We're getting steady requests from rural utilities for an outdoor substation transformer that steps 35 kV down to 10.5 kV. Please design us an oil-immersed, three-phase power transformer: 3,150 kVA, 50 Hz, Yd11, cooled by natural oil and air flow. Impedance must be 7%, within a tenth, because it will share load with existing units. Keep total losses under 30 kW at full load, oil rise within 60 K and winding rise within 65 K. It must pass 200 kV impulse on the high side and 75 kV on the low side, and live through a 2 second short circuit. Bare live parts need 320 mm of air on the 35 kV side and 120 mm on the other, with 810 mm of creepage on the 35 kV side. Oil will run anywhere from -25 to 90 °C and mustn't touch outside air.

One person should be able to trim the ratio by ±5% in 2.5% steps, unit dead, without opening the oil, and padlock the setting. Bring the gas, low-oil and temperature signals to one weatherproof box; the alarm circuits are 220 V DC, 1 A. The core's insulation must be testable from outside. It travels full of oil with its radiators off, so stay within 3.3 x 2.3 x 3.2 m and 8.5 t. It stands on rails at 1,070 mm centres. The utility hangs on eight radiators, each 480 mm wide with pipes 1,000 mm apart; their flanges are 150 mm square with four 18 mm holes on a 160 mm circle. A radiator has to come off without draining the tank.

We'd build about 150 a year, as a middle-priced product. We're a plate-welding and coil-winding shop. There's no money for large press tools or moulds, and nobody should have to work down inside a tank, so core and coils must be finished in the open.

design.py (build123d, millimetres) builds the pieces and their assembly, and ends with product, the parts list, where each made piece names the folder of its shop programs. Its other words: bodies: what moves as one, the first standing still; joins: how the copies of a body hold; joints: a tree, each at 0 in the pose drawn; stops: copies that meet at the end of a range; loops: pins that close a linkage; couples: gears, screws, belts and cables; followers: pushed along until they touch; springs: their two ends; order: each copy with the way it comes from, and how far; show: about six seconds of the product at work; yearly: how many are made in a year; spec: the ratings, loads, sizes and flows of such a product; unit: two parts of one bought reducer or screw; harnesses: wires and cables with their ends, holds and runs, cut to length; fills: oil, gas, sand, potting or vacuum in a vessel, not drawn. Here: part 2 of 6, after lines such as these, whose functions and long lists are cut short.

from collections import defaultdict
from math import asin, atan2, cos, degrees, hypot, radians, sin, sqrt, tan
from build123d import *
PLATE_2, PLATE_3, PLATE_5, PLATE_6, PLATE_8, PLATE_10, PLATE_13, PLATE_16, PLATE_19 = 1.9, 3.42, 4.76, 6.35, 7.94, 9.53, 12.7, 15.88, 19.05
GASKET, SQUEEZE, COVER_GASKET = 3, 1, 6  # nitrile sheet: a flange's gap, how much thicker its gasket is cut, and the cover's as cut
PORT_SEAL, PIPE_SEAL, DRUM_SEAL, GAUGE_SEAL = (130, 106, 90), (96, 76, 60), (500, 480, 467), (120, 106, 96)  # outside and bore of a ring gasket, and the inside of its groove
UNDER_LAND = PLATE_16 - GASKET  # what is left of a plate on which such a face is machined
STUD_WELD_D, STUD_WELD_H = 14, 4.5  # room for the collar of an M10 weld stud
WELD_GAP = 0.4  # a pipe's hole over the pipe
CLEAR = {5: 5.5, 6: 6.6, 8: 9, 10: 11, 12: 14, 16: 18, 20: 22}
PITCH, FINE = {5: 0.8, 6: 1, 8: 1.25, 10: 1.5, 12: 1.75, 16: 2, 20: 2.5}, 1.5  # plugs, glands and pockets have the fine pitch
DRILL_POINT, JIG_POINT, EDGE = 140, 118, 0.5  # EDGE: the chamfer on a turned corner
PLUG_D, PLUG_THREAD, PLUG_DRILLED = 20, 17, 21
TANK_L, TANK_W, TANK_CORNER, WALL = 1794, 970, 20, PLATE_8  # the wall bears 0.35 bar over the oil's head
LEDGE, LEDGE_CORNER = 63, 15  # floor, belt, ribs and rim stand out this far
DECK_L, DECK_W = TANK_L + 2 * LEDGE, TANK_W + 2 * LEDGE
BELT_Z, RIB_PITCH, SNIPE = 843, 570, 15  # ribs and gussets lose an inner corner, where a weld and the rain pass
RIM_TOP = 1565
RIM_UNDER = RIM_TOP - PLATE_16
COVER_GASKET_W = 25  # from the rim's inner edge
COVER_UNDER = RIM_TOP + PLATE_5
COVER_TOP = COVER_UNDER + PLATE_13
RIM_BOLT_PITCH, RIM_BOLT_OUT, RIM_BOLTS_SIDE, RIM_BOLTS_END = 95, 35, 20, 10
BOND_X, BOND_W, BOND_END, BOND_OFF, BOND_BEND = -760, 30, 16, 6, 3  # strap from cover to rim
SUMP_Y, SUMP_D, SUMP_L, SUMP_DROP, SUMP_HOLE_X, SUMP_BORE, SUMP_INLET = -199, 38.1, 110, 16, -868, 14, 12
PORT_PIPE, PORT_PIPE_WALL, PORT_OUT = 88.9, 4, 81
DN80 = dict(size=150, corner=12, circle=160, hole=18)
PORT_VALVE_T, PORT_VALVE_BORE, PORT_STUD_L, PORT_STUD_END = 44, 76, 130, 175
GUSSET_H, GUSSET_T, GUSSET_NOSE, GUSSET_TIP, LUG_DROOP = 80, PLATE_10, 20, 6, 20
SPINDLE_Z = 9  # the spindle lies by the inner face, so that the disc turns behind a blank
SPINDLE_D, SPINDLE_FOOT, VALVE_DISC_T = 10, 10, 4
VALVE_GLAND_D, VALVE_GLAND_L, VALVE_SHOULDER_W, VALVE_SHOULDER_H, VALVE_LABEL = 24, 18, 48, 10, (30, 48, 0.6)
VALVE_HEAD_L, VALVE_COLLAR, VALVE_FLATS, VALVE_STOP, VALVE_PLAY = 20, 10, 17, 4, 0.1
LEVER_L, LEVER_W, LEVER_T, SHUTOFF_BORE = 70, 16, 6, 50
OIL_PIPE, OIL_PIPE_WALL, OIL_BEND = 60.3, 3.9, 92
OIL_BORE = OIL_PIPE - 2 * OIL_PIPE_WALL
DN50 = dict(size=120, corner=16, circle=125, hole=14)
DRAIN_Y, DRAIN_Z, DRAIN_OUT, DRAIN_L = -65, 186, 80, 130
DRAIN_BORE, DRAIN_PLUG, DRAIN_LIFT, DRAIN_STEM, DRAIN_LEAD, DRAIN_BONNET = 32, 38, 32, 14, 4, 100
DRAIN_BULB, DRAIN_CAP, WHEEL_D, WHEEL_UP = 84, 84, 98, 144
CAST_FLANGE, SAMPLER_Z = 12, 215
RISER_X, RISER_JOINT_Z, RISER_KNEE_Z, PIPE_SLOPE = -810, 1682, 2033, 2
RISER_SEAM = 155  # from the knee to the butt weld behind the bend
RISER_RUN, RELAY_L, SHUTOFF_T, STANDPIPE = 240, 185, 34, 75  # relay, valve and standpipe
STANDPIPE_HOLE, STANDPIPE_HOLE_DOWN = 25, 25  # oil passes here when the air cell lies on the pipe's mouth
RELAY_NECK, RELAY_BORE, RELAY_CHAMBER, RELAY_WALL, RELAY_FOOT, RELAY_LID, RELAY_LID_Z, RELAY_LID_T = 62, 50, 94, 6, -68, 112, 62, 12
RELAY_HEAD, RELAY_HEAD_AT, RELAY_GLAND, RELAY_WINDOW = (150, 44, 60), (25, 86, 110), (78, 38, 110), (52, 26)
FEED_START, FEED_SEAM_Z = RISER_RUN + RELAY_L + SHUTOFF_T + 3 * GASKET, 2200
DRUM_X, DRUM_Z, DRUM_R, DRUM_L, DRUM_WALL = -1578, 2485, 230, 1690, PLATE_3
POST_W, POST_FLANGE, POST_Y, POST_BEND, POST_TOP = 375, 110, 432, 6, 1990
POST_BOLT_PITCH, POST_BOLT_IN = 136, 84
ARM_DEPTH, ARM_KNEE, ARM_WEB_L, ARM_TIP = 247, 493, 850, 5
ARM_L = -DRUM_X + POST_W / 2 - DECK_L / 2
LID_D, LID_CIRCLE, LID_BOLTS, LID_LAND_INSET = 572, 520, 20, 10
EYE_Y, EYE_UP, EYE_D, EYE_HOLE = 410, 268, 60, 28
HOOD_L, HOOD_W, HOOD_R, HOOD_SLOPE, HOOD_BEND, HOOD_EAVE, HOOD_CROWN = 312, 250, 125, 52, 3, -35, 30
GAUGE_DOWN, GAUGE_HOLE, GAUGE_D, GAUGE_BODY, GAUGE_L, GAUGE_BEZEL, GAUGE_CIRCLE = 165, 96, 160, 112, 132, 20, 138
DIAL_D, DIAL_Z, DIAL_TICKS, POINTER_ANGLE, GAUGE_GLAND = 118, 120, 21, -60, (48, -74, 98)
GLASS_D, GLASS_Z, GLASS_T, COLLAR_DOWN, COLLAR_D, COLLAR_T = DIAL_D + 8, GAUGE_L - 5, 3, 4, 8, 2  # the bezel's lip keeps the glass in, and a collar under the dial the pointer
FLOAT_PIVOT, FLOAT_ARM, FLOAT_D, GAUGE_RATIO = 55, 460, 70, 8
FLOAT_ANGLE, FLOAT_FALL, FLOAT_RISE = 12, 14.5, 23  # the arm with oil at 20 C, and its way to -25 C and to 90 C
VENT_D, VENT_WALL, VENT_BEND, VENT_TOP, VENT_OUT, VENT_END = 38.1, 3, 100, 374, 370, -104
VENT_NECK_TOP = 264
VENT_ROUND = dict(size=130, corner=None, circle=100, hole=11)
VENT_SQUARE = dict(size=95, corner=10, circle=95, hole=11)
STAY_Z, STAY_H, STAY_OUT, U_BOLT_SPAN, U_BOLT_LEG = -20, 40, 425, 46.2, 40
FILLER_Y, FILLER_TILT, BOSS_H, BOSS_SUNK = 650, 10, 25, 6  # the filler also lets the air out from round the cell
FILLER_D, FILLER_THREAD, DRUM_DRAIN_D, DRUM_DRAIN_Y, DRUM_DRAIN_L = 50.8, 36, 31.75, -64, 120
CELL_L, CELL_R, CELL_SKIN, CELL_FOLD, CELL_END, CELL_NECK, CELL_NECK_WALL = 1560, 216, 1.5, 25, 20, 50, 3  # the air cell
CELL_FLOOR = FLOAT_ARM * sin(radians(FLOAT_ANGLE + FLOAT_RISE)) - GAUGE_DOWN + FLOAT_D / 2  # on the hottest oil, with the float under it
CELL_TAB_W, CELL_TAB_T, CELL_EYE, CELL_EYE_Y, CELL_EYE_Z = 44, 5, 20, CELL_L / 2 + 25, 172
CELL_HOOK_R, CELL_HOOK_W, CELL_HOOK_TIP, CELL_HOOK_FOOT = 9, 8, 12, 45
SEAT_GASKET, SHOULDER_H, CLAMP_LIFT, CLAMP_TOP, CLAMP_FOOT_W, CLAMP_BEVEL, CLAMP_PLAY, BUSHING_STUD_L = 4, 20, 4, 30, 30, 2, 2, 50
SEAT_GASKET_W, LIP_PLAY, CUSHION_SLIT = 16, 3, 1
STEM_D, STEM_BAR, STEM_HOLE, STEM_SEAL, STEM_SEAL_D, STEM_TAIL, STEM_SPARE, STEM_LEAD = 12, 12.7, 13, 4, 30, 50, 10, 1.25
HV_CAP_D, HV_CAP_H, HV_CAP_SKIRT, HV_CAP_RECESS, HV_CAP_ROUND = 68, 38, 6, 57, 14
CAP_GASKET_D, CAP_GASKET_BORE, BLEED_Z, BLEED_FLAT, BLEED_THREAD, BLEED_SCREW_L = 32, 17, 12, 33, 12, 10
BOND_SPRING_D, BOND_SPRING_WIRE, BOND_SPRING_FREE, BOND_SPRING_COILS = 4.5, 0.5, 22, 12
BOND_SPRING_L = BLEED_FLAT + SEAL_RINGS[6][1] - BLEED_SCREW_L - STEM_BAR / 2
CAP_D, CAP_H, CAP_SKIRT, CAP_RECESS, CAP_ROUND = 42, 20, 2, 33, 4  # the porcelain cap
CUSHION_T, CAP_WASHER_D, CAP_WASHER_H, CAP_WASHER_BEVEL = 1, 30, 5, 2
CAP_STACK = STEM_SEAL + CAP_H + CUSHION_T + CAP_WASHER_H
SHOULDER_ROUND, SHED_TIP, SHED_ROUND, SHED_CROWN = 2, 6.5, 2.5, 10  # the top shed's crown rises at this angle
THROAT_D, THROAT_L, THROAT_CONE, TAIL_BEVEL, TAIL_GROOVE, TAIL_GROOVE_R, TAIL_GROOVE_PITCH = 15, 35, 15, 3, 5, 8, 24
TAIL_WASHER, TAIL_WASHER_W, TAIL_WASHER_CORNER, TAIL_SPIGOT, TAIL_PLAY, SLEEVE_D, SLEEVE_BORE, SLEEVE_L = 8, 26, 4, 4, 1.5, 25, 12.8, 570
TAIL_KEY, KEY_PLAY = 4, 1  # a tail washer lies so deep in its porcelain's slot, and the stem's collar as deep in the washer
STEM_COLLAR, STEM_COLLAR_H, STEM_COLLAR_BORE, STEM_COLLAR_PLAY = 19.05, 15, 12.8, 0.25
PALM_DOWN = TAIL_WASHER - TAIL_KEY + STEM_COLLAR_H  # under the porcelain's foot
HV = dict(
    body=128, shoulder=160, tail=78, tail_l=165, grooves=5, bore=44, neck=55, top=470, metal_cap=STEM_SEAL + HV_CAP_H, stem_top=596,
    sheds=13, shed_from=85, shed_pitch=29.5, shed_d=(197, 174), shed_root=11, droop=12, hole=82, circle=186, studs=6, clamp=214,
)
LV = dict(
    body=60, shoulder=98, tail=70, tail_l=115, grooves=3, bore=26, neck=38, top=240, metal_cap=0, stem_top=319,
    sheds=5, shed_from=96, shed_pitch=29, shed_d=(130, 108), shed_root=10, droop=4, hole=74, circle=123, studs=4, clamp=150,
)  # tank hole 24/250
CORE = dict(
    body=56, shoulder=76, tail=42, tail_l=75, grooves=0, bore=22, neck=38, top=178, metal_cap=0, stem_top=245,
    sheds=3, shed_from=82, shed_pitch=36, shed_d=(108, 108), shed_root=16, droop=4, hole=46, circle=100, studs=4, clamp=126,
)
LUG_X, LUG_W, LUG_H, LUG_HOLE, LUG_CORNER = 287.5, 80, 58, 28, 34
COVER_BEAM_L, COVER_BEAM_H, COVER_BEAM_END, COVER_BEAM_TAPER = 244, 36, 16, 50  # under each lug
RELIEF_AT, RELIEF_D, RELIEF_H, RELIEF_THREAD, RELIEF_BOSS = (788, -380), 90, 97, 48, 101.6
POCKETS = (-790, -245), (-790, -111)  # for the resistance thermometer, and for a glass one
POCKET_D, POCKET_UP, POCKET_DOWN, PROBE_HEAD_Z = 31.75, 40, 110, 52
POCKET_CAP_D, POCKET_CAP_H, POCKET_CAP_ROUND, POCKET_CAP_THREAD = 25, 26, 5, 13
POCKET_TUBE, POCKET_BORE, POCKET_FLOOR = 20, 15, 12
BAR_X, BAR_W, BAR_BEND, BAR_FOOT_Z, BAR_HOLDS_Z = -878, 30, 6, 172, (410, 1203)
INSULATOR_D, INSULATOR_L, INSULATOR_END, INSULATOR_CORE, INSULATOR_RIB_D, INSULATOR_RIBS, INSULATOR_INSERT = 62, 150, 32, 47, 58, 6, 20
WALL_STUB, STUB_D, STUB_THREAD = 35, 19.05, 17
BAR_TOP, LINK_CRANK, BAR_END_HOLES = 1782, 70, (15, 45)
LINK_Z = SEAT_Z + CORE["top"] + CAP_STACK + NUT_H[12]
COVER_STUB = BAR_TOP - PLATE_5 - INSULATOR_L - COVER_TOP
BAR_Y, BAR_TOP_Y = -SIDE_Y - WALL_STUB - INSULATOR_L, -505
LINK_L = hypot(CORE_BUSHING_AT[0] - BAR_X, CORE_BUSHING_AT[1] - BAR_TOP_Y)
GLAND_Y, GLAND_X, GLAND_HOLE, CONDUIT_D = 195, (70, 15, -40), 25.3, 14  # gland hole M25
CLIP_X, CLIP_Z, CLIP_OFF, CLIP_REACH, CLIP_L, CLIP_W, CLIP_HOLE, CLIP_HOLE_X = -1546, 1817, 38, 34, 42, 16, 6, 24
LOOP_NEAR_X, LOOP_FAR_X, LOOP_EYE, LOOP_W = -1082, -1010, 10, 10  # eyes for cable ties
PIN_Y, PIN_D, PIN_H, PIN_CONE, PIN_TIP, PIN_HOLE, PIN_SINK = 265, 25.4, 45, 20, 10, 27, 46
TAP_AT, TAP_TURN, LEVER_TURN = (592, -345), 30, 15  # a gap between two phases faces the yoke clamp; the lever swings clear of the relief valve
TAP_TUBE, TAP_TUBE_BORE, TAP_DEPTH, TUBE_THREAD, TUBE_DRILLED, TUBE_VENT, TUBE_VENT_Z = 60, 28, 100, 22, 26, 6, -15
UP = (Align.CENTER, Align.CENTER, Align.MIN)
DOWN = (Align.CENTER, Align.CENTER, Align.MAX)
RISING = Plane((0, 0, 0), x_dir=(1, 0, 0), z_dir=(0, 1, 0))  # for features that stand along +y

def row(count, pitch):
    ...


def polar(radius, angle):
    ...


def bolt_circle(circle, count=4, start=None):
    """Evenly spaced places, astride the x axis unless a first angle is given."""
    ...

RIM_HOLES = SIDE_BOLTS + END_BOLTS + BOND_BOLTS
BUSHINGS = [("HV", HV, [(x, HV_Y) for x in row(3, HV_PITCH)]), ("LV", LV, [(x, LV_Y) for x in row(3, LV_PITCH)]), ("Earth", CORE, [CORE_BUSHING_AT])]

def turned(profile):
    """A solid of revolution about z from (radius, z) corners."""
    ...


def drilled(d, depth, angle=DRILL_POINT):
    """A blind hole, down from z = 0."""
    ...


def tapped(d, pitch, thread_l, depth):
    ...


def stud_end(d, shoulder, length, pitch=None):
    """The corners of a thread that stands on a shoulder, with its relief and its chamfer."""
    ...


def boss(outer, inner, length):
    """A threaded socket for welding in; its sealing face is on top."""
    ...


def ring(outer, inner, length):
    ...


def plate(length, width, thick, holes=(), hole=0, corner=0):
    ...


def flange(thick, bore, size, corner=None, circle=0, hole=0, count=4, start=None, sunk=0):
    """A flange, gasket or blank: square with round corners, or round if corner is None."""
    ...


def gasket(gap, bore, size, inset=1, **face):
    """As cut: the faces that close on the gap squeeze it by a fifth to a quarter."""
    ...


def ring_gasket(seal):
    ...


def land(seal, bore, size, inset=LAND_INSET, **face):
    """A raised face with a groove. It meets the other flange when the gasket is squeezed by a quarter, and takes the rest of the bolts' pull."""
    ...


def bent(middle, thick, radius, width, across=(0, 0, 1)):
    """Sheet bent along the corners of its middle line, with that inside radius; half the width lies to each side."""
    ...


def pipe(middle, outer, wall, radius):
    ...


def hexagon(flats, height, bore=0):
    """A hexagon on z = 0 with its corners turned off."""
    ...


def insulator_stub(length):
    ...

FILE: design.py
def make_wall_stub():
    return insulator_stub(WALL_STUB)


def make_cover_stub():
    return insulator_stub(COVER_STUB)


def make_floor_pin():
    return turned([(0, 0), (PIN_D / 2, 0), (PIN_D / 2, PIN_H - PIN_CONE), (PIN_TIP / 2, PIN_H), (0, PIN_H)])


# ================================================================ radiator ports and valves
def make_port_pipe():
    return ring(PORT_PIPE, PORT_PIPE - 2 * PORT_PIPE_WALL, PORT_OUT + WALL)


def make_port_flange():
    return flange(PLATE_16, PORT_PIPE + WELD_GAP, **DN80)


def make_port_gusset():
    reach = PORT_OUT - PLATE_16
    with BuildPart() as part:
        with BuildSketch():
            Polygon((0, SNIPE), (SNIPE, 0), (reach, 0), (reach, GUSSET_NOSE), (GUSSET_TIP, GUSSET_H), (0, GUSSET_H), align=None)
        extrude(amount=GUSSET_T)
    return part.part


def make_port_gasket():
    return ring_gasket(PORT_SEAL)


def make_port_blank():
    return flange(PLATE_6, 0, **DN80)


def valve_body(face, seal, thick, bore, screw):
    """A square butterfly valve; the spindle leaves toward +x through a gland, whose quarter lug stops the head.

    Its holes are tapped, so that it stays tight on one flange while the other is taken off"""
    side, r = face["size"] / 2, VALVE_GLAND_D / 2
    gland = Plane((side, 0, SPINDLE_Z), x_dir=(0, 1, 0), z_dir=(1, 0, 0))
    with BuildPart() as part:
        add(flange(thick, bore, **{**face, "hole": screw}))
        with Locations((0, 0, -GASKET), (0, 0, thick)):
            add(land(seal, bore, inset=0, **{**face, "hole": screw}))
        with BuildSketch():
            Polygon((side, -VALVE_SHOULDER_W / 2), (side + VALVE_SHOULDER_H, -r - 1), (side + VALVE_SHOULDER_H, r + 1), (side, VALVE_SHOULDER_W / 2), align=None)
        extrude(amount=thick)
        with Locations(gland):
            Cylinder(r, VALVE_GLAND_L, align=UP)
        with BuildSketch(gland.offset(VALVE_GLAND_L)):
            Circle(r)
            Rectangle(VALVE_GLAND_D, VALVE_GLAND_D, align=(Align.MAX, Align.MIN), mode=Mode.INTERSECT)
        extrude(amount=VALVE_STOP)
        with Locations(Plane((0, -side, thick / 2), x_dir=(0, 0, 1), z_dir=(0, -1, 0))):
            Box(*VALVE_LABEL, align=UP)
        with Locations(gland.offset(-side - bore / 2 - SPINDLE_FOOT)):
            Cylinder(SPINDLE_D / 2, 2 * face["size"], align=UP, mode=Mode.SUBTRACT)
    return part.part


def valve_disc(face, bore, lever=0):
    """Disc, spindle and head, shut; the spindle lies along x, and the head's flats lie as the disc does."""
    foot, neck = VALVE_PLAY - bore / 2 - SPINDLE_FOOT, face["size"] / 2 + VALVE_GLAND_L + VALVE_PLAY
    with BuildPart() as part:
        with Locations(Plane.YZ.offset(neck)):
            Cylinder(VALVE_GLAND_D / 2, VALVE_HEAD_L, align=UP)
            chamfer(part.edges().sort_by(Axis.X)[-1], 2 * EDGE)
            Box(2 * VALVE_GLAND_D, VALVE_GLAND_D, VALVE_STOP, align=(Align.CENTER, Align.MIN, Align.MIN), mode=Mode.SUBTRACT)
            with Locations(*[(0, y, VALVE_COLLAR) for y in row(2, 2 * VALVE_FLATS)]):
                Box(VALVE_GLAND_D, VALVE_FLATS, VALVE_HEAD_L, align=UP, mode=Mode.SUBTRACT)
        if lever:
            with BuildSketch(Plane.YZ.offset(neck + VALVE_COLLAR)):
                Circle(VALVE_GLAND_D / 2 + LEVER_T / 2)
                SlotCenterPoint((lever / 2, 0), (lever, 0), LEVER_W)
            extrude(amount=LEVER_T)
        with BuildSketch(Plane.XZ):
            Circle(bore / 2 - VALVE_PLAY)
            Rectangle(bore, VALVE_DISC_T, align=(Align.MIN, Align.CENTER), mode=Mode.INTERSECT)
        revolve(axis=Axis.Z)
        with Locations(Plane.YZ.offset(foot)):
            Cylinder((SPINDLE_D - VALVE_PLAY) / 2, neck + VALVE_STOP - foot, align=UP)
    return part.part


def make_radiator_valve_body():
    return valve_body(DN80, PORT_SEAL, PORT_VALVE_T, PORT_VALVE_BORE, 16)


def make_radiator_valve_disc():
    return valve_disc(DN80, PORT_VALVE_BORE)


def make_shutoff_valve_body():
    return valve_body(DN50, PIPE_SEAL, SHUTOFF_T, SHUTOFF_BORE, 12)


def make_shutoff_valve_disc():
    return valve_disc(DN50, SHUTOFF_BORE, LEVER_L)


# ================================================================ drain and oil pipes
def make_drain_pipe():
    return ring(OIL_PIPE, OIL_BORE, DRAIN_OUT + WALL)


def make_drain_flange():
    return flange(PLATE_13, OIL_PIPE + WELD_GAP, **{**DN50, "hole": 12})  # tapped M12


def make_pipe_flange():
    return flange(PLATE_13, OIL_PIPE + WELD_GAP, **DN50)


def make_riser_flange():
    with BuildPart() as part:
        add(flange(UNDER_LAND, OIL_PIPE + WELD_GAP, **DN50))
        with Locations((0, 0, -GASKET)):
            add(land(PIPE_SEAL, OIL_PIPE + WELD_GAP, **DN50))
    return part.part


def make_pipe_gasket():
    return ring_gasket(PIPE_SEAL)


def make_drain_blank():
    return flange(PLATE_10, 0, **DN50)


def make_drain_valve_body():
    with BuildPart() as part:
        with Locations((0, 0, 0), (0, 0, DRAIN_L - CAST_FLANGE)):
            add(flange(CAST_FLANGE, 0, **DN50))
        with Locations((0, 0, -GASKET), (0, 0, DRAIN_L)):
            add(land(PIPE_SEAL, 0, **DN50))
        Cylinder(29, DRAIN_L, align=UP)
        with Locations(Pos(0, 0, DRAIN_L / 2) * RISING.location):
            Sphere(DRAIN_BULB / 2)
            add(turned([(0, 0), (32, 0), (32, 56), (42, 64), (42, 76), (36, DRAIN_CAP), (0, DRAIN_CAP)]))
        with Locations(Pos(0, DRAIN_CAP, DRAIN_L / 2) * RISING.location):
            add(hexagon(27, DRAIN_BONNET - DRAIN_CAP))
        Cylinder(DRAIN_BORE / 2, DRAIN_L, align=UP, mode=Mode.SUBTRACT)
        with Locations(Pos(0, -DRAIN_PLUG / 2, DRAIN_L / 2) * RISING.location):
            Cylinder(DRAIN_PLUG / 2, DRAIN_PLUG + DRAIN_LIFT, align=UP, mode=Mode.SUBTRACT)
            Cylinder(DRAIN_STEM / 2, 2 * DRAIN_BONNET, align=UP, mode=Mode.SUBTRACT)
    return part.part


def make_drain_valve_stem():
    with BuildPart() as part:
        Cylinder(DRAIN_PLUG / 2 - 0.05, DRAIN_PLUG)
        Cylinder(DRAIN_STEM / 2, WHEEL_UP - 10, align=UP)
        Box(9, 9, WHEEL_UP + 2, align=UP)
        with Locations((0, 0, WHEEL_UP + 2)):
            add(hexagon(16, 7))
    return part.part


def make_drain_valve_wheel():
    with BuildPart() as part:
        Torus(WHEEL_D / 2 - 7, 7)
        with Locations((0, 0, 2)):
            Cylinder(15, 12, align=DOWN)
        with PolarLocations(WHEEL_D / 4 + 2, 5):
            Box(WHEEL_D / 2 - 18, 10, 4, align=DOWN)
        Box(9, 9, 30, mode=Mode.SUBTRACT)
    return part.part


def make_sampling_valve():
    """Its needle and nozzle lie under a screwed cap"""
    with BuildPart() as part:
        add(turned([(0, -14), (PLUG_D / 2, -14), (PLUG_D / 2, 0), (13, 0), (13, 14), (10, 14), (10, 18), (13, 18), (13, 34), (0, 34)]))
        with Locations((0, 0, 3)):
            add(hexagon(27, 10))
        with Locations((0, 0, 33)):
            add(hexagon(19, 8))
        with Locations((0, 0, -14)):
            Cylinder(3, 24, align=UP, mode=Mode.SUBTRACT)
    return part.part


def make_sampling_boss():
    return boss(DRUM_DRAIN_D, PLUG_D, BOSS_H)


def make_riser_neck():
    return ring(OIL_PIPE, OIL_BORE, RISER_JOINT_Z - COVER_UNDER)


def uphill(length, z=0):
    run, rise = polar(length, PIPE_SLOPE)
    return -run, 0, z + rise


RISER_H, FEED_REACH = RISER_KNEE_Z - RISER_JOINT_Z - GASKET, RISER_X - DRUM_X
RISER_WAY = [(0, 0, 0), (0, 0, RISER_H), uphill(RISER_SEAM, RISER_H)]
FEED_WAY = [uphill(FEED_START), uphill(FEED_REACH / cos(radians(PIPE_SLOPE))), (-FEED_REACH, 0, FEED_SEAM_Z - RISER_KNEE_Z)]
STANDPIPE_L = DRUM_Z - DRUM_R + DRUM_WALL + STANDPIPE - FEED_SEAM_Z


def make_riser_pipe():
    return pipe(RISER_WAY, OIL_PIPE, OIL_PIPE_WALL, OIL_BEND)


def make_riser_stub():
    return ring(OIL_PIPE, OIL_BORE, RISER_RUN - RISER_SEAM)


def make_feed_pipe():
    """From the shut-off valve to its butt weld under the drum; the origin is the riser's knee."""
    return pipe(FEED_WAY, OIL_PIPE, OIL_PIPE_WALL, OIL_BEND)


def make_standpipe():
    """Its mouth stands above the sludge in the drum."""
    with BuildPart() as part:
        add(ring(OIL_PIPE, OIL_BORE, STANDPIPE_L))
        with Locations((0, 0, STANDPIPE_L - STANDPIPE_HOLE_DOWN)):
            Cylinder(STANDPIPE_HOLE / 2, 2 * OIL_PIPE, rotation=(90, 0, 0), mode=Mode.SUBTRACT)
    return part.part


def make_gas_relay():
    upright, r, top = Pos(0, 0, RELAY_L / 2) * RISING.location, RELAY_CHAMBER / 2, RELAY_LID_Z + RELAY_LID_T
    (long, high, wide), head = RELAY_HEAD, Pos(RELAY_HEAD_AT)
    with BuildPart() as part:
        with Locations(head):
            Box(*RELAY_HEAD)  # terminal head
        fillet(part.edges().filter_by(Axis.Y), 8)
        with Locations(head * Pos(0, high / 2) * RISING.location):
            add(plate(long + 4, wide + 4, 4, corner=10))
            with GridLocations(long - 16, wide - 16, 2, 2):
                Cylinder(4, 7, align=UP)
        with Locations(Pos(RELAY_GLAND) * RISING.location):
            Cylinder(12.5, RELAY_HEAD_AT[1] - RELAY_GLAND[1], align=UP)
            add(hexagon(27, 11))
        with Locations((0, 0, 0), (0, 0, RELAY_L - CAST_FLANGE)):
            add(flange(CAST_FLANGE, 0, **DN50))
        Cylinder(RELAY_NECK / 2, RELAY_L, align=UP)
        with Locations(upright):
            add(turned([(0, RELAY_FOOT), (r - 8, RELAY_FOOT), (r, RELAY_FOOT + 8), (r, RELAY_LID_Z), (RELAY_LID / 2, RELAY_LID_Z), (RELAY_LID / 2, top), (0, top)]))  # float chamber and lid
            with Locations((0, 0, RELAY_FOOT - 8)):
                add(hexagon(17, 10))  # drain plug
            with Locations(*[(*polar(r - 10, angle), top) for angle in (60, 120)]):
                add(turned([(0, 0), (6, 0), (6, 26), (9, 26), (9, 44), (7, 46), (0, 46)]))  # vent cock and test button, under their caps
        for side in (1, -1):
            with BuildSketch(Plane((0, 20, RELAY_L / 2), x_dir=(0, 1, 0), z_dir=(side, 0, 0))):
                SlotOverall(*[size + 12 for size in RELAY_WINDOW])
                SlotOverall(*RELAY_WINDOW, mode=Mode.SUBTRACT)
            extrude(amount=r + 4)  # rims of the sight glasses
        Cylinder(RELAY_BORE / 2, RELAY_L, align=UP, mode=Mode.SUBTRACT)
        with Locations(upright * Pos(0, 0, RELAY_FOOT + 2 * RELAY_WALL)):
            Cylinder(r - RELAY_WALL, RELAY_LID_Z - RELAY_FOOT - 2 * RELAY_WALL, align=UP, mode=Mode.SUBTRACT)
    return part.part


# ================================================================ conservator and its supports
def make_arm_web():
    with BuildPart() as part:
        with BuildSketch():
            Polygon((0, 0), (-ARM_WEB_L, 0), (-ARM_WEB_L, -ARM_TIP), (-ARM_KNEE, -ARM_DEPTH), (0, -ARM_DEPTH), align=None)
        extrude(amount=PLATE_10)
    return part.part


def make_arm_flange():
    holes = [((POST_W - ARM_L) / 2 + x, POST_BOLT_IN - POST_FLANGE / 2) for x in row(3, POST_BOLT_PITCH)]
    return plate(ARM_L, POST_FLANGE, PLATE_16, holes, CLEAR[16])


def post_channel(high):
    """Stands on z = 0, its back on y = 0 and its flanges toward +y."""
    x, y = (POST_W - PLATE_5) / 2, PLATE_5 / 2
    with BuildPart() as part:
        with Locations((0, 0, high / 2)):
            add(bent([(-x, POST_FLANGE), (-x, y), (x, y), (x, POST_FLANGE)], PLATE_5, POST_BEND, high))
    return part.part


def make_post():
    return post_channel(POST_TOP - RIM_TOP)


def make_saddle():
    seat = POST_W / 2 - PLATE_5 - POST_BEND - 2
    with BuildPart() as part:
        add(post_channel(DRUM_Z - POST_TOP - sqrt(DRUM_R**2 - seat**2)))
        with BuildSketch(Plane.XZ):
            with Locations((0, DRUM_Z - POST_TOP)):
                Circle(DRUM_R)
        extrude(amount=-PLATE_5, mode=Mode.SUBTRACT)
    return part.part


def make_post_plate():
    with BuildPart() as part:
        with BuildSketch() as sketch:
            with Locations((0, PLATE_5)):
                Rectangle(POST_W - 2 * PLATE_5, POST_FLANGE - PLATE_5, align=(Align.CENTER, Align.MIN))
            chamfer(sketch.vertices().group_by(Axis.Y)[0], POST_BEND + 2)  # rain drains here
            with Locations(*[(x, POST_BOLT_IN) for x in row(3, POST_BOLT_PITCH)]):
                Circle(CLEAR[16] / 2, mode=Mode.SUBTRACT)
        extrude(amount=PLATE_13)
    return part.part


FILLER = Pos(0, FILLER_Y, 0) * Rot(0, FILLER_TILT, 0)
DRUM_DRAIN = Pos(0, DRUM_DRAIN_Y, 0) * Rot(0, 180, 0)


def make_drum_shell():
    with BuildPart() as part:
        with BuildSketch(Plane.XZ):
            Circle(DRUM_R)
            Circle(DRUM_R - DRUM_WALL, mode=Mode.SUBTRACT)
        extrude(amount=DRUM_L / 2, both=True)
        Cylinder((OIL_PIPE + WELD_GAP) / 2, 3 * DRUM_R, mode=Mode.SUBTRACT)
        for place, d in ((FILLER, FILLER_D), (DRUM_DRAIN, DRUM_DRAIN_D)):
            with Locations(place):
                Cylinder((d + WELD_GAP) / 2, 2 * DRUM_R, align=UP, mode=Mode.SUBTRACT)
    return part.part


def make_drum_head():
    return ring(2 * (DRUM_R - DRUM_WALL) - WELD_GAP, 0, PLATE_6)


LID = dict(size=LID_D, corner=None, circle=LID_CIRCLE, hole=CLEAR[12], count=LID_BOLTS, start=0)


def make_drum_ring():
    with BuildPart() as part:
        add(flange(UNDER_LAND, 2 * DRUM_R + WELD_GAP, **LID))
        with Locations((0, 0, UNDER_LAND)):
            add(land(DRUM_SEAL, 2 * DRUM_R + WELD_GAP, inset=LID_LAND_INSET, **LID))
    return part.part


def make_drum_gasket():
    return ring_gasket(DRUM_SEAL)


def make_drum_end_plate():
    with BuildPart() as part:
        add(flange(PLATE_10, 0, **LID))
        with Locations((0, -GAUGE_DOWN, 0)):
            Cylinder(GAUGE_HOLE / 2, PLATE_10, align=UP, mode=Mode.SUBTRACT)
    return part.part


def make_drum_eye():
    """The origin is on the drum's axis."""
    with BuildPart() as part:
        with BuildSketch():
            Rectangle(EYE_D, EYE_UP, align=(Align.CENTER, Align.MIN))
            with Locations((0, EYE_UP)):
                Circle(EYE_D / 2)
                Circle(EYE_HOLE / 2, mode=Mode.SUBTRACT)
            Circle(DRUM_R, mode=Mode.SUBTRACT)
        extrude(amount=PLATE_10)
    return part.part


def make_filler_boss():
    return boss(FILLER_D, FILLER_THREAD, BOSS_H)


def make_drum_drain_boss():
    with BuildPart() as part:
        add(boss(DRUM_DRAIN_D, SUMP_BORE, DRUM_DRAIN_L))
        with Locations((0, 0, DRUM_DRAIN_L)):
            add(tapped(PLUG_D, FINE, PLUG_THREAD, PLUG_DRILLED), mode=Mode.SUBTRACT)
    return part.part


def make_rain_hood():
    arch, bend = HOOD_R + PLATE_2 / 2, HOOD_BEND + PLATE_2 / 2
    ridge = HOOD_CROWN + arch / cos(radians(HOOD_SLOPE)) - arch
    x, eave = HOOD_W / 2, (ridge - HOOD_EAVE) / tan(radians(HOOD_SLOPE))
    with BuildPart() as part:
        with BuildLine() as path:
            FilletPolyline((-x, HOOD_EAVE), (-eave, HOOD_EAVE), (0, ridge), (eave, HOOD_EAVE), (x, HOOD_EAVE), radius=(bend, arch, bend))
        with BuildSketch(Plane((-x, HOOD_EAVE, 0), x_dir=(0, 0, 1), z_dir=(1, 0, 0))):
            Rectangle(HOOD_L, PLATE_2, align=(Align.MIN, Align.CENTER))
        sweep(path=path.wire())
    return part.part


def make_vent_neck():
    return ring(OIL_PIPE, OIL_BORE, VENT_NECK_TOP - DRUM_R + BOSS_SUNK)


def make_vent_neck_flange():
    return flange(PLATE_10, OIL_PIPE + WELD_GAP, **VENT_ROUND)


def cell_outline(inset):
    """The air cell at its smallest; at 20 C it hangs down to the float, and it folds as the oil lifts both"""
    with BuildPart() as part:
        with BuildSketch(Plane.XZ) as sketch:
            Circle(CELL_R - inset)
            with Locations((0, CELL_FLOOR + inset)):
                Rectangle(3 * CELL_R, 2 * CELL_R, align=(Align.CENTER, Align.MAX), mode=Mode.SUBTRACT)
            fillet(sketch.vertices().group_by(Axis.Y)[0], CELL_FOLD - inset)
        extrude(amount=CELL_L / 2 - inset, both=True)
        fillet(part.edges().filter_by(Axis.Y, reverse=True), CELL_END - inset)
    return part.part


def make_air_cell():
    """Keeps the breather's air off the oil, and unfolds as the oil falls; the flange on its neck seals the vent. The origin is on the drum's axis"""
    bore = CELL_NECK - 2 * CELL_NECK_WALL
    with BuildPart() as part:
        add(cell_outline(0))
        with BuildSketch(Plane.YZ):
            with Locations((0, CELL_EYE_Z)):
                SlotCenterToCenter(2 * CELL_EYE_Y, CELL_TAB_W)
                with GridLocations(2 * CELL_EYE_Y, 1, 2, 1):
                    Circle(CELL_EYE / 2, mode=Mode.SUBTRACT)
        extrude(amount=CELL_TAB_T / 2, both=True)
        with Locations((0, 0, VENT_NECK_TOP)):
            add(gasket(GASKET, bore, **VENT_ROUND))
            Cylinder(CELL_NECK / 2, VENT_NECK_TOP - CELL_EYE_Z, align=DOWN)
            Cylinder(bore / 2, VENT_NECK_TOP - CELL_EYE_Z, align=DOWN, mode=Mode.SUBTRACT)
        add(cell_outline(CELL_SKIN), mode=Mode.SUBTRACT)
    return part.part


def make_cell_hook():
    """The air cell hangs on two of them. The origin is on the drum's axis"""
    r, back = CELL_HOOK_R, CELL_HOOK_R + CELL_HOOK_W
    z = CELL_EYE_Z + CELL_EYE / 2 + r
    with BuildPart() as part:
        with BuildSketch():
            with Locations((0, z)):
                Circle(back)
                Circle(r, mode=Mode.SUBTRACT)
                Rectangle(3 * back, 2 * back, align=(Align.CENTER, Align.MIN), mode=Mode.SUBTRACT)
                with Locations((r + CELL_HOOK_W / 2, CELL_HOOK_TIP)):
                    Rectangle(CELL_HOOK_W, CELL_HOOK_TIP, align=(Align.CENTER, Align.MAX))
                    Circle(CELL_HOOK_W / 2)
            Polygon((-back, z), (-r, z), (-r, DRUM_R), (-r - CELL_HOOK_FOOT, DRUM_R), align=None)
            Circle(DRUM_R - DRUM_WALL, mode=Mode.INTERSECT)
        extrude(amount=PLATE_5)
    return part.part


def make_vent_flange():
    return flange(PLATE_10, VENT_D + WELD_GAP, **VENT_ROUND)


VENT_WAY = [(0, 0, VENT_NECK_TOP + GASKET), (0, 0, VENT_TOP), (-VENT_OUT, 0, VENT_TOP), (-VENT_OUT, 0, VENT_END)]


def make_breather_pipe():
    """The origin is on the drum's axis."""
    return pipe(VENT_WAY, VENT_D, VENT_WALL, VENT_BEND)


def make_breather_flange():
    return flange(PLATE_10, VENT_D + WELD_GAP, **VENT_SQUARE)


def make_breather_gasket():
    return gasket(GASKET, VENT_D - 2 * VENT_WALL, **VENT_SQUARE)


def make_breather_blank():
    return flange(PLATE_5, 0, **VENT_SQUARE)


def make_breather_stay():
    """The origin is on the drum's axis."""
    with BuildPart() as part:
        with BuildSketch():
            with Locations((0, STAY_Z)):
                Rectangle(STAY_OUT, STAY_H, align=(Align.MAX, Align.CENTER))
            Circle(DRUM_R, mode=Mode.SUBTRACT)
            with Locations(*[(x - VENT_OUT, STAY_Z) for x in row(2, U_BOLT_SPAN)]):
                Circle(CLEAR[8] / 2, mode=Mode.SUBTRACT)
        extrude(amount=PLATE_6)
    return part.part


def make_u_bolt():
    x = U_BOLT_SPAN / 2
    with BuildPart() as part:
        with BuildLine() as path:
            Line((-x, U_BOLT_LEG), (-x, 0))
            ThreePointArc((-x, 0), (0, -x), (x, 0))
            Line((x, 0), (x, U_BOLT_LEG))
        with BuildSketch(Plane((-x, U_BOLT_LEG, 0), z_dir=(0, -1, 0))):
            Circle(4)
        sweep(path=path.wire())
    return part.part


GAUGE_FACE = dict(size=GAUGE_D, corner=None, circle=GAUGE_CIRCLE, hole=CLEAR[10])


def make_gauge_gasket():
    return ring_gasket(GAUGE_SEAL)


def make_gauge_case():
    with BuildPart() as part:
        with Locations((0, 0, GAUGE_L)):
            Cylinder(GAUGE_D / 2, GAUGE_BEZEL, align=DOWN)
        fillet(part.edges().filter_by(GeomType.CIRCLE), 4)
        add(flange(CAST_FLANGE, 0, **GAUGE_FACE))
        with Locations((0, 0, -GASKET)):
            add(land(GAUGE_SEAL, GAUGE_HOLE, **{**GAUGE_FACE, "hole": STUD_WELD_D}))
        Cylinder(GAUGE_BODY / 2, GAUGE_L, align=UP)
        Cylinder(22, FLOAT_PIVOT + 12, align=DOWN)  # gear nose
        with Locations(Pos(*GAUGE_GLAND) * RISING.location):
            Cylinder(12, -GAUGE_GLAND[1] - 10, align=UP)
        with Locations(*[(x, y, GAUGE_L) for x, y in bolt_circle(GAUGE_D - 22, 6, 0)]):
            Cylinder(3.5, 2, align=UP)  # bezel screws
        with Locations((0, 0, DIAL_Z)):
            Cylinder(DIAL_D / 2, GAUGE_BEZEL, align=UP, mode=Mode.SUBTRACT)
            with PolarLocations(DIAL_D / 2 - 9, DIAL_TICKS, POINTER_ANGLE - GAUGE_RATIO * FLOAT_RISE, GAUGE_RATIO * (FLOAT_RISE + FLOAT_FALL), endpoint=True):
                Box(11, 2, 1.2, mode=Mode.SUBTRACT)
            Cylinder(2.5, DIAL_Z + FLOAT_PIVOT, align=DOWN, mode=Mode.SUBTRACT)
        with Locations((0, 0, DIAL_Z - COLLAR_DOWN)):
            Cylinder(COLLAR_D / 2 + 0.2, COLLAR_T + 0.2, mode=Mode.SUBTRACT)
        with Locations((0, 0, GLASS_Z - GASKET)):
            Cylinder(GLASS_D / 2 + EDGE, GASKET + GLASS_T, align=UP, mode=Mode.SUBTRACT)
        with Locations((0, 0, -FLOAT_PIVOT)):
            Box(10.2, 50, 24, mode=Mode.SUBTRACT)
            Cylinder(3, 50, rotation=(0, 90, 0), mode=Mode.SUBTRACT)
    return part.part


def make_gauge_glass():
    return ring(GLASS_D, 0, GLASS_T)


def make_glass_seal():
    return gasket(GASKET, DIAL_D, GLASS_D, inset=0)

def make_gauge_pointer():
    with BuildPart() as part:
        with BuildSketch(Plane.XY.offset(0.2)):
            Polygon((-16, -4), (DIAL_D / 2 - 14, -1), (DIAL_D / 2 - 14, 1), (-16, 4), align=None)
            Circle(7)
        extrude(amount=1.5)
        with Locations((0, 0, 0.2)):
            Cylinder(2.45, DIAL_Z + FLOAT_PIVOT - 10.3, align=DOWN)
        with Locations((0, 0, -COLLAR_DOWN)):
            Cylinder(COLLAR_D / 2, COLLAR_T)
    return part.part


def make_gauge_float():
    with BuildPart() as part:
        Cylinder(10, 10, rotation=(0, 90, 0))
        Cylinder(2.95, 40, rotation=(0, 90, 0))
        Cylinder(3, FLOAT_ARM, align=DOWN)
        with Locations((0, 0, -FLOAT_ARM)):
            Sphere(FLOAT_D / 2)
    return part.part


def make_cable_arm():
    """A flat that holds a conduit off the paint; the tie passes through its hole."""
    z = CLIP_OFF - CONDUIT_D / 2 - PLATE_5 / 2
    with BuildPart() as part:
        add(bent([(0, 0, 0), (0, 0, z), (CLIP_L, 0, z)], PLATE_5, POST_BEND, CLIP_W, across=(0, 1, 0)))
        with Locations((CLIP_HOLE_X, 0, 0)):
            Cylinder(CLIP_HOLE / 2, CLIP_OFF, align=UP, mode=Mode.SUBTRACT)
    return part.part


def make_cable_loop():
    """An eye along y for a cable tie, which holds the conduit that lies beside it."""
    r, rise = (LOOP_EYE + PLATE_2) / 2, LOOP_EYE / 2
    with BuildPart() as part:
        with BuildLine(Plane.XZ) as path:
            Line((-r, 0), (-r, rise))
            ThreePointArc((-r, rise), (0, rise + r), (r, rise))
            Line((r, rise), (r, 0))
        with BuildSketch():
            with Locations((-r, 0)):
                Rectangle(PLATE_2, LOOP_W)
        sweep(path=path.wire())
    return part.part


# ================================================================ cover and its fittings
def make_cover_gasket():
    """Is stuck on the rim inside the bolts, with room to spread on both sides"""
    with BuildPart() as part:
        with BuildSketch():
            RectangleRounded(TANK_L + 2 * COVER_GASKET_W, TANK_W + 2 * COVER_GASKET_W, TANK_CORNER + COVER_GASKET_W)
            RectangleRounded(TANK_L, TANK_W, TANK_CORNER, mode=Mode.SUBTRACT)
        extrude(amount=COVER_GASKET)  # the rim bolts, at 80 N m, squeeze it down to the stops
    return part.part


def make_cover():
    openings = [(at, kind["hole"]) for _, kind, places in BUSHINGS for at in places]
    openings += [((RISER_X, 0), OIL_PIPE + WELD_GAP), (TAP_AT, TAP_TUBE + 2), (RELIEF_AT, RELIEF_THREAD + 2), *[(at, POCKET_D + WELD_GAP) for at in POCKETS]]
    with BuildPart() as part:
        add(plate(DECK_L, DECK_W, PLATE_13, RIM_HOLES, CLEAR[12], LEDGE_CORNER))
        for at, d in openings:
            with Locations(at):
                Cylinder(d / 2, PLATE_13, align=UP, mode=Mode.SUBTRACT)
    return part.part


def make_cover_lug():
    with BuildPart() as part:
        with BuildSketch() as sketch:
            Rectangle(LUG_W, LUG_H, align=(Align.CENTER, Align.MIN))
            fillet(sketch.vertices().group_by(Axis.Y)[-1], LUG_CORNER)
            with Locations((0, LUG_H / 2)):
                Circle(LUG_HOLE / 2, mode=Mode.SUBTRACT)
        extrude(amount=PLATE_19)
    return part.part


def make_cover_beam():
    """Takes the active part's weight from two ears to the lug between them"""
    with BuildPart() as part:
        with BuildSketch():
            half = [(COVER_BEAM_L / 2, 0), (COVER_BEAM_L / 2, -COVER_BEAM_END), (COVER_BEAM_L / 2 - COVER_BEAM_TAPER, -COVER_BEAM_H)]
            Polygon(*[(-x, y) for x, y in half], *reversed(half), align=None)
        extrude(amount=PLATE_19)
    return part.part


def make_bonding_strap():
    """Goes round the edges of cover and rim; the origin is on the bolt, on the cover's top."""
    out, top, under = RIM_BOLT_OUT - LEDGE - BOND_OFF, PLATE_2 / 2, RIM_UNDER - COVER_TOP - PLATE_2 / 2
    with BuildPart() as part:
        add(bent([(0, BOND_END, top), (0, out, top), (0, out, under), (0, BOND_END, under)], PLATE_2, BOND_BEND, BOND_W, across=(1, 0, 0)))
        Hole(CLEAR[12] / 2)
    return part.part


def make_relief_boss():
    return boss(RELIEF_BOSS, RELIEF_THREAD, PLATE_16)


def make_relief_valve():
    with BuildPart() as part:
        with Locations((0, 0, RELIEF_H)):
            Cylinder(RELIEF_D / 2, 68, align=DOWN)
        fillet(part.edges().sort_by(Axis.Z)[-1], 7)
        Cylinder(31, RELIEF_H / 2, align=UP)
        add(hexagon(70, 14))
        Cylinder(RELIEF_THREAD / 2, 16, align=DOWN)
        with BuildSketch(Plane.XZ):
            with Locations((0, RELIEF_H - 32)):
                Circle(17)
        extrude(amount=RELIEF_D / 2 + 14)  # spout
        with Locations((0, 0, -16)):
            Cylinder(17.5, 50, align=UP, mode=Mode.SUBTRACT)
        with Locations((0, 0, RELIEF_H)):
            Cylinder(5, 20, align=DOWN, mode=Mode.SUBTRACT)
        with Locations((0, 0, RELIEF_H - 20)):
            Cylinder(8, 3, align=DOWN, mode=Mode.SUBTRACT)
    return part.part


def make_relief_signal():
    with BuildPart() as part:
        Cylinder(13, 21, align=UP)
        fillet(part.edges().sort_by(Axis.Z)[-1], 4)
        Cylinder(5, 20, align=DOWN)
        with Locations((0, 0, -20)):
            Cylinder(8, 3, align=DOWN)  # collar
    return part.part


def make_thermometer_pocket():
    r, tube, edge = POCKET_D / 2, POCKET_TUBE / 2, 2 * EDGE
    with BuildPart() as part:
        add(turned([(0, -POCKET_DOWN), (tube - edge, -POCKET_DOWN), (tube, edge - POCKET_DOWN), (tube, -PLATE_13 - 6), (r, -PLATE_13), (r, POCKET_UP - edge), (r - edge, POCKET_UP), (0, POCKET_UP)]))
        with Locations((0, 0, POCKET_UP)):
            add(tapped(PLUG_D, FINE, PLUG_THREAD, PLUG_DRILLED), mode=Mode.SUBTRACT)
            add(drilled(POCKET_BORE, POCKET_UP + POCKET_DOWN - POCKET_FLOOR), mode=Mode.SUBTRACT)
    return part.part


def make_pocket_cap():
    """Is screwed in by hand, and keeps the rain out of the pocket that has no thermometer."""
    with BuildPart() as part:
        Cylinder(POCKET_CAP_D / 2, POCKET_CAP_H, align=DOWN)
        fillet(part.edges().sort_by(Axis.Z)[0], POCKET_CAP_ROUND)
        chamfer(part.edges().sort_by(Axis.Z)[-1], EDGE)
        add(turned([(0, 0), *stud_end(PLUG_D, 0, POCKET_CAP_THREAD, FINE)]))
    return part.part


def make_thermometer():
    with BuildPart() as part:
        with Locations((0, 0, PROBE_HEAD_Z)):
            Cylinder(24, 50)
        fillet(part.edges().filter_by(GeomType.CIRCLE), 8)
        Cylinder(9, PROBE_HEAD_Z, align=UP)
        add(hexagon(27, 12))
        Cylinder(10, 14, align=DOWN)
        Cylinder(5, POCKET_UP + POCKET_DOWN - 15, align=DOWN)
        with BuildSketch(Plane.YZ):
            with Locations((0, PROBE_HEAD_Z)):
                Circle(11)
        extrude(amount=-36)  # gland
    return part.part


def make_standoff_insulator():
    pitch = (INSULATOR_L - 2 * INSULATOR_END) / (INSULATOR_RIBS + 0.5)
    with BuildPart() as part:
        with BuildSketch(Plane.XZ) as sketch:
            Rectangle(INSULATOR_CORE / 2, INSULATOR_L, align=(Align.MIN, Align.MIN))
            with Locations((0, 0), (0, INSULATOR_L - INSULATOR_END)):
                Rectangle(INSULATOR_D / 2, INSULATOR_END, align=(Align.MIN, Align.MIN))
            fillet(sketch.vertices().group_by(Axis.X)[-1], 4)
            with Locations(*[(INSULATOR_CORE / 2, INSULATOR_L / 2 + z) for z in row(INSULATOR_RIBS, pitch)]):
                SlotOverall(INSULATOR_RIB_D - INSULATOR_CORE, pitch / 2)
        revolve(axis=Axis.Z)
        with Locations((0, 0, 0), (0, 0, INSULATOR_L - INSULATOR_INSERT)):
            Cylinder(5, INSULATOR_INSERT, align=UP, mode=Mode.SUBTRACT)  # tapped M10
    return part.part


def make_earth_bar():
    """The origin is on the floor, in the face that lies on the stand-offs. The foot is a bar end 30."""
    y, top = -PLATE_5 / 2, BAR_TOP - PLATE_5 / 2
    with BuildPart() as part:
        add(bent([(0, y, BAR_FOOT_Z), (0, y, top), (0, BAR_TOP_Y - BAR_Y + BAR_W / 2, top)], PLATE_5, BAR_BEND, BAR_W, across=(1, 0, 0)))
        with BuildSketch(Plane.XZ):
            with Locations(*[(0, z) for z in BAR_HOLDS_Z], *[(0, BAR_FOOT_Z + z) for z in BAR_END_HOLES]):
                Circle(CLEAR[10] / 2)
        extrude(amount=PLATE_5, mode=Mode.SUBTRACT)
        with Locations((0, BAR_TOP_Y - BAR_Y, top)):
            Cylinder(CLEAR[10] / 2, PLATE_5, mode=Mode.SUBTRACT)
    return part.part


def make_earth_link():
    """Steps up from the bar to the bushing's stem, and comes off to test the core's insulation"""
    low, high, x = PLATE_5 / 2, LINK_Z - BAR_TOP + PLATE_5 / 2, (LINK_L + BAR_W) / 2
    with BuildPart() as part:
        add(bent([(-x, 0, low), (-LINK_CRANK / 2, 0, low), (LINK_CRANK / 2, 0, high), (x, 0, high)], PLATE_5, BAR_BEND, BAR_W, across=(0, 1, 0)))
        with GridLocations(LINK_L, 1, 2, 1):
            Hole(STEM_HOLE / 2)
    return part.part


# ================================================================ bushings
def tail_washer_width(kind):
    return min(kind["bore"] - TAIL_WASHER_CORNER, TAIL_WASHER_W)


def porcelain(kind):
    body, shoulder, tail, bore, neck = (kind[size] / 2 for size in ("body", "shoulder", "tail", "bore", "neck"))
    foot, top = -kind["tail_l"], kind["top"]
    outline = [(bore, foot), (tail - TAIL_BEVEL, foot), (tail, foot + TAIL_BEVEL), (tail, 0), (shoulder, 0), (shoulder, SHOULDER_H), (body, SHOULDER_H)]
    for k in range(kind["sheds"]):
        z, tip = kind["shed_from"] + k * kind["shed_pitch"], kind["shed_d"][k % 2] / 2
        drip = z - (tip - body) * tan(radians(kind["droop"]))
        outline += [(body, z), (tip, drip), (tip, drip + SHED_TIP), (body, z + kind["shed_root"])]
    crown = outline[-1][1] + (body - neck) * tan(radians(SHED_CROWN))
    outline += [(neck, crown), (neck, top), (THROAT_D / 2, top), (THROAT_D / 2, top - THROAT_L), (bore, top - THROAT_L - THROAT_CONE)]
    with BuildPart() as part:
        with BuildSketch(Plane.XZ) as sketch:
            Polygon(*outline, align=None)
            for k in range(kind["grooves"]):  # they lengthen the creepage in the oil
                with Locations((tail - TAIL_GROOVE + TAIL_GROOVE_R, foot + (k + 1) * TAIL_GROOVE_PITCH)):
                    Circle(TAIL_GROOVE_R, mode=Mode.SUBTRACT)
            fillet([v for v in sketch.vertices() if v.X > bore and (SHOULDER_H < v.Y < top or foot + 2 * TAIL_BEVEL < v.Y < 0)], SHED_ROUND)
            fillet([v for v in sketch.vertices() if abs(v.Y - SHOULDER_H) < EDGE], SHOULDER_ROUND)
        revolve(axis=Axis.Z)
        with Locations((0, 0, foot)):  # the slot that keys the tail washer
            Box(2 * kind["tail"], tail_washer_width(kind) + KEY_PLAY, TAIL_KEY, align=UP, mode=Mode.SUBTRACT)
    return part.part


def nut_level(kind):
    """Where the nut lies that draws the caps and their seals down."""
    return kind["top"] + kind["metal_cap"] + CAP_STACK


def stem_ends(kind):
    """Tip and run-out of the lower and of the upper M12 thread; the upper goes on past its nut, as porcelains differ in length."""
    return (-kind["tail_l"] - STEM_TAIL, -kind["tail_l"] - PALM_DOWN - 1), (kind["stem_top"], nut_level(kind) - STEM_SPARE)


def stem_outline(kind):
    (foot, low), (top, high), r, bar, lead = *stem_ends(kind), STEM_D / 2, STEM_BAR / 2, STEM_LEAD
    return [(0, foot), (r - lead, foot), (r, foot + lead), (r, low), (bar, low + 1), (bar, high - 1), (r, high), (r, top - lead), (r - lead, top), (0, top)]


def clamp_half(kind):
    """A foot round each stud lands on the seat when the gasket is squeezed by a fifth, so that the half can neither tip nor press harder."""
    outer, seat, lip, ledge = kind["clamp"] / 2, kind["shoulder"] / 2 + CLAMP_PLAY, kind["body"] / 2 + LIP_PLAY, SHOULDER_H + CUSHION_T
    studs = bolt_circle(kind["circle"], kind["studs"])
    with BuildPart() as part:
        add(turned([(seat, CLAMP_LIFT), (outer, CLAMP_LIFT), (outer, CLAMP_TOP - CLAMP_BEVEL), (outer - CLAMP_BEVEL, CLAMP_TOP), (lip, CLAMP_TOP), (lip, ledge), (seat, ledge)]))
        with BuildSketch(Plane.XY.offset(-SEAT_GASKET)):
            with PolarLocations(kind["circle"] / 2, kind["studs"], 180 / kind["studs"]):
                Rectangle(2 * (outer - seat), CLAMP_FOOT_W)
            Circle(outer, mode=Mode.INTERSECT)
            Circle(seat, mode=Mode.SUBTRACT)
        extrude(amount=SEAT_GASKET + CLAMP_LIFT)
        with BuildSketch(Plane.XY.offset(-SEAT_GASKET)):  # room for the studs' welds, and for their tips as the half slides in under the sheds
            with Locations(*[(x, y - CLAMP_FOOT_W / 2) for x, y in studs]):
                SlotCenterToCenter(CLAMP_FOOT_W, STUD_WELD_D, rotation=90)
        extrude(amount=STUD_WELD_H, mode=Mode.SUBTRACT)
        with Locations(*studs):
            Cylinder(CLEAR[10] / 2, CLAMP_TOP, align=UP, mode=Mode.SUBTRACT)
        split(bisect_by=RISING.offset(1))
    return part.part


def shoulder_cushion(kind):
    """Keeps the clamp off the glaze; it is slit, sprung round the porcelain and stuck on its shoulder"""
    with BuildPart() as part:
        add(ring(kind["shoulder"] - 2 * SHOULDER_ROUND, kind["body"] + 2 * LIP_PLAY, CUSHION_T))
        Box(kind["shoulder"], CUSHION_SLIT, CUSHION_T, align=(Align.MIN, Align.CENTER, Align.MIN), mode=Mode.SUBTRACT)
    return part.part


def bushing_seat(kind):
    """Carries the studs and lifts the gasket out of rain water"""
    return ring(kind["clamp"], kind["hole"], PLATE_6)


def seat_gasket(kind):
    """Narrow enough for the studs to draw the clamp's feet down."""
    bore = kind["tail"] + 1
    return gasket(SEAT_GASKET, bore, min(kind["shoulder"], bore + 2 * SEAT_GASKET_W))


def tail_washer(kind):
    """Bridges the bore, so that oil passes on both sides; its spigot centres the stem, and its channel keys the stem's collar to the porcelain"""
    wide = tail_washer_width(kind)
    with BuildPart() as part:
        with Locations((0, 0, -TAIL_KEY)):
            add(plate(kind["tail"], wide, TAIL_KEY + TAIL_WASHER, corner=TAIL_WASHER_CORNER))
        with BuildSketch(Plane.XY.offset(-TAIL_KEY)):
            Circle((kind["bore"] - TAIL_PLAY) / 2)
            Rectangle(kind["tail"], wide, mode=Mode.INTERSECT)
        extrude(amount=-TAIL_SPIGOT)
        with Locations((0, 0, TAIL_WASHER)):
            Box(STEM_COLLAR + STEM_COLLAR_PLAY, wide, TAIL_KEY, align=DOWN, mode=Mode.SUBTRACT)
        Hole(STEM_HOLE / 2)
    return part.part


def make_hv_porcelain():
    return porcelain(HV)


def make_lv_porcelain():
    return porcelain(LV)


def make_earth_porcelain():
    return porcelain(CORE)


def make_hv_stem():
    return turned(stem_outline(HV))


def make_lv_stem():
    return turned(stem_outline(LV))


def make_earth_stem():
    return turned(stem_outline(CORE))


def make_stem_collar():
    """A square that is hard-soldered on the stem"""
    return plate(STEM_COLLAR, STEM_COLLAR, STEM_COLLAR_H, [(0, 0)], STEM_COLLAR_BORE)


def make_hv_cap():
    """Shields the porcelain's head, and presses the gasket that lies under z = 0; the bushing's air leaves by the screw in its side."""
    with BuildPart() as part:
        with Locations((0, 0, -HV_CAP_SKIRT)):
            Cylinder(HV_CAP_D / 2, HV_CAP_H + HV_CAP_SKIRT, align=UP)
        fillet(part.edges().sort_by(Axis.Z)[-1], HV_CAP_ROUND)
        fillet(part.edges().sort_by(Axis.Z)[0], 2 * EDGE)
        Cylinder(HV_CAP_RECESS / 2, HV_CAP_SKIRT, align=DOWN, mode=Mode.SUBTRACT)
        Hole(THROAT_D / 2)
        with Locations(Pos(0, BLEED_FLAT, BLEED_Z) * RISING.location):
            Box(HV_CAP_D, HV_CAP_D, HV_CAP_D, align=UP, mode=Mode.SUBTRACT)
            add(tapped(6, PITCH[6], BLEED_THREAD, BLEED_FLAT), mode=Mode.SUBTRACT)
    return part.part


def make_cap_gasket():
    """Air and oil pass between it and the stem"""
    return gasket(STEM_SEAL, CAP_GASKET_BORE, CAP_GASKET_D, inset=0)


def make_cap_spring():
    """Lies between bleed screw and stem, and keeps the cap at the stem's voltage"""
    return ring(BOND_SPRING_D, BOND_SPRING_D - 2 * BOND_SPRING_WIRE, BOND_SPRING_L)


def make_porcelain_cap():
    """Presses the stem seal that lies in its recess, under z = 0; a small bushing is bled by easing its nut."""
    with BuildPart() as part:
        with Locations((0, 0, -CAP_SKIRT)):
            Cylinder(CAP_D / 2, CAP_H + CAP_SKIRT, align=UP)
        fillet(part.edges().sort_by(Axis.Z)[-1], CAP_ROUND)
        chamfer(part.edges().sort_by(Axis.Z)[0], EDGE)
        Cylinder(CAP_RECESS / 2, CAP_SKIRT, align=DOWN, mode=Mode.SUBTRACT)
        Hole(THROAT_D / 2)
    return part.part


def make_cap_cushion():
    """Keeps the brass washer off the porcelain"""
    return ring(CAP_WASHER_D, STEM_HOLE, CUSHION_T)


def make_cap_washer():
    with BuildPart() as part:
        Cylinder(CAP_WASHER_D / 2, CAP_WASHER_H, align=UP)
        chamfer(part.edges().sort_by(Axis.Z)[-1], CAP_WASHER_BEVEL)
        Hole(STEM_HOLE / 2)
    return part.part


def make_hv_clamp():
    return clamp_half(HV)


def make_lv_clamp():
    return clamp_half(LV)


def make_earth_clamp():
    return clamp_half(CORE)


def make_hv_cushion():
    return shoulder_cushion(HV)


def make_lv_cushion():
    return shoulder_cushion(LV)


def make_earth_cushion():
    return shoulder_cushion(CORE)


def make_hv_seat():
    return bushing_seat(HV)


def make_lv_seat():
    return bushing_seat(LV)


def make_earth_seat():
    return bushing_seat(CORE)


def make_hv_gasket():
    return seat_gasket(HV)
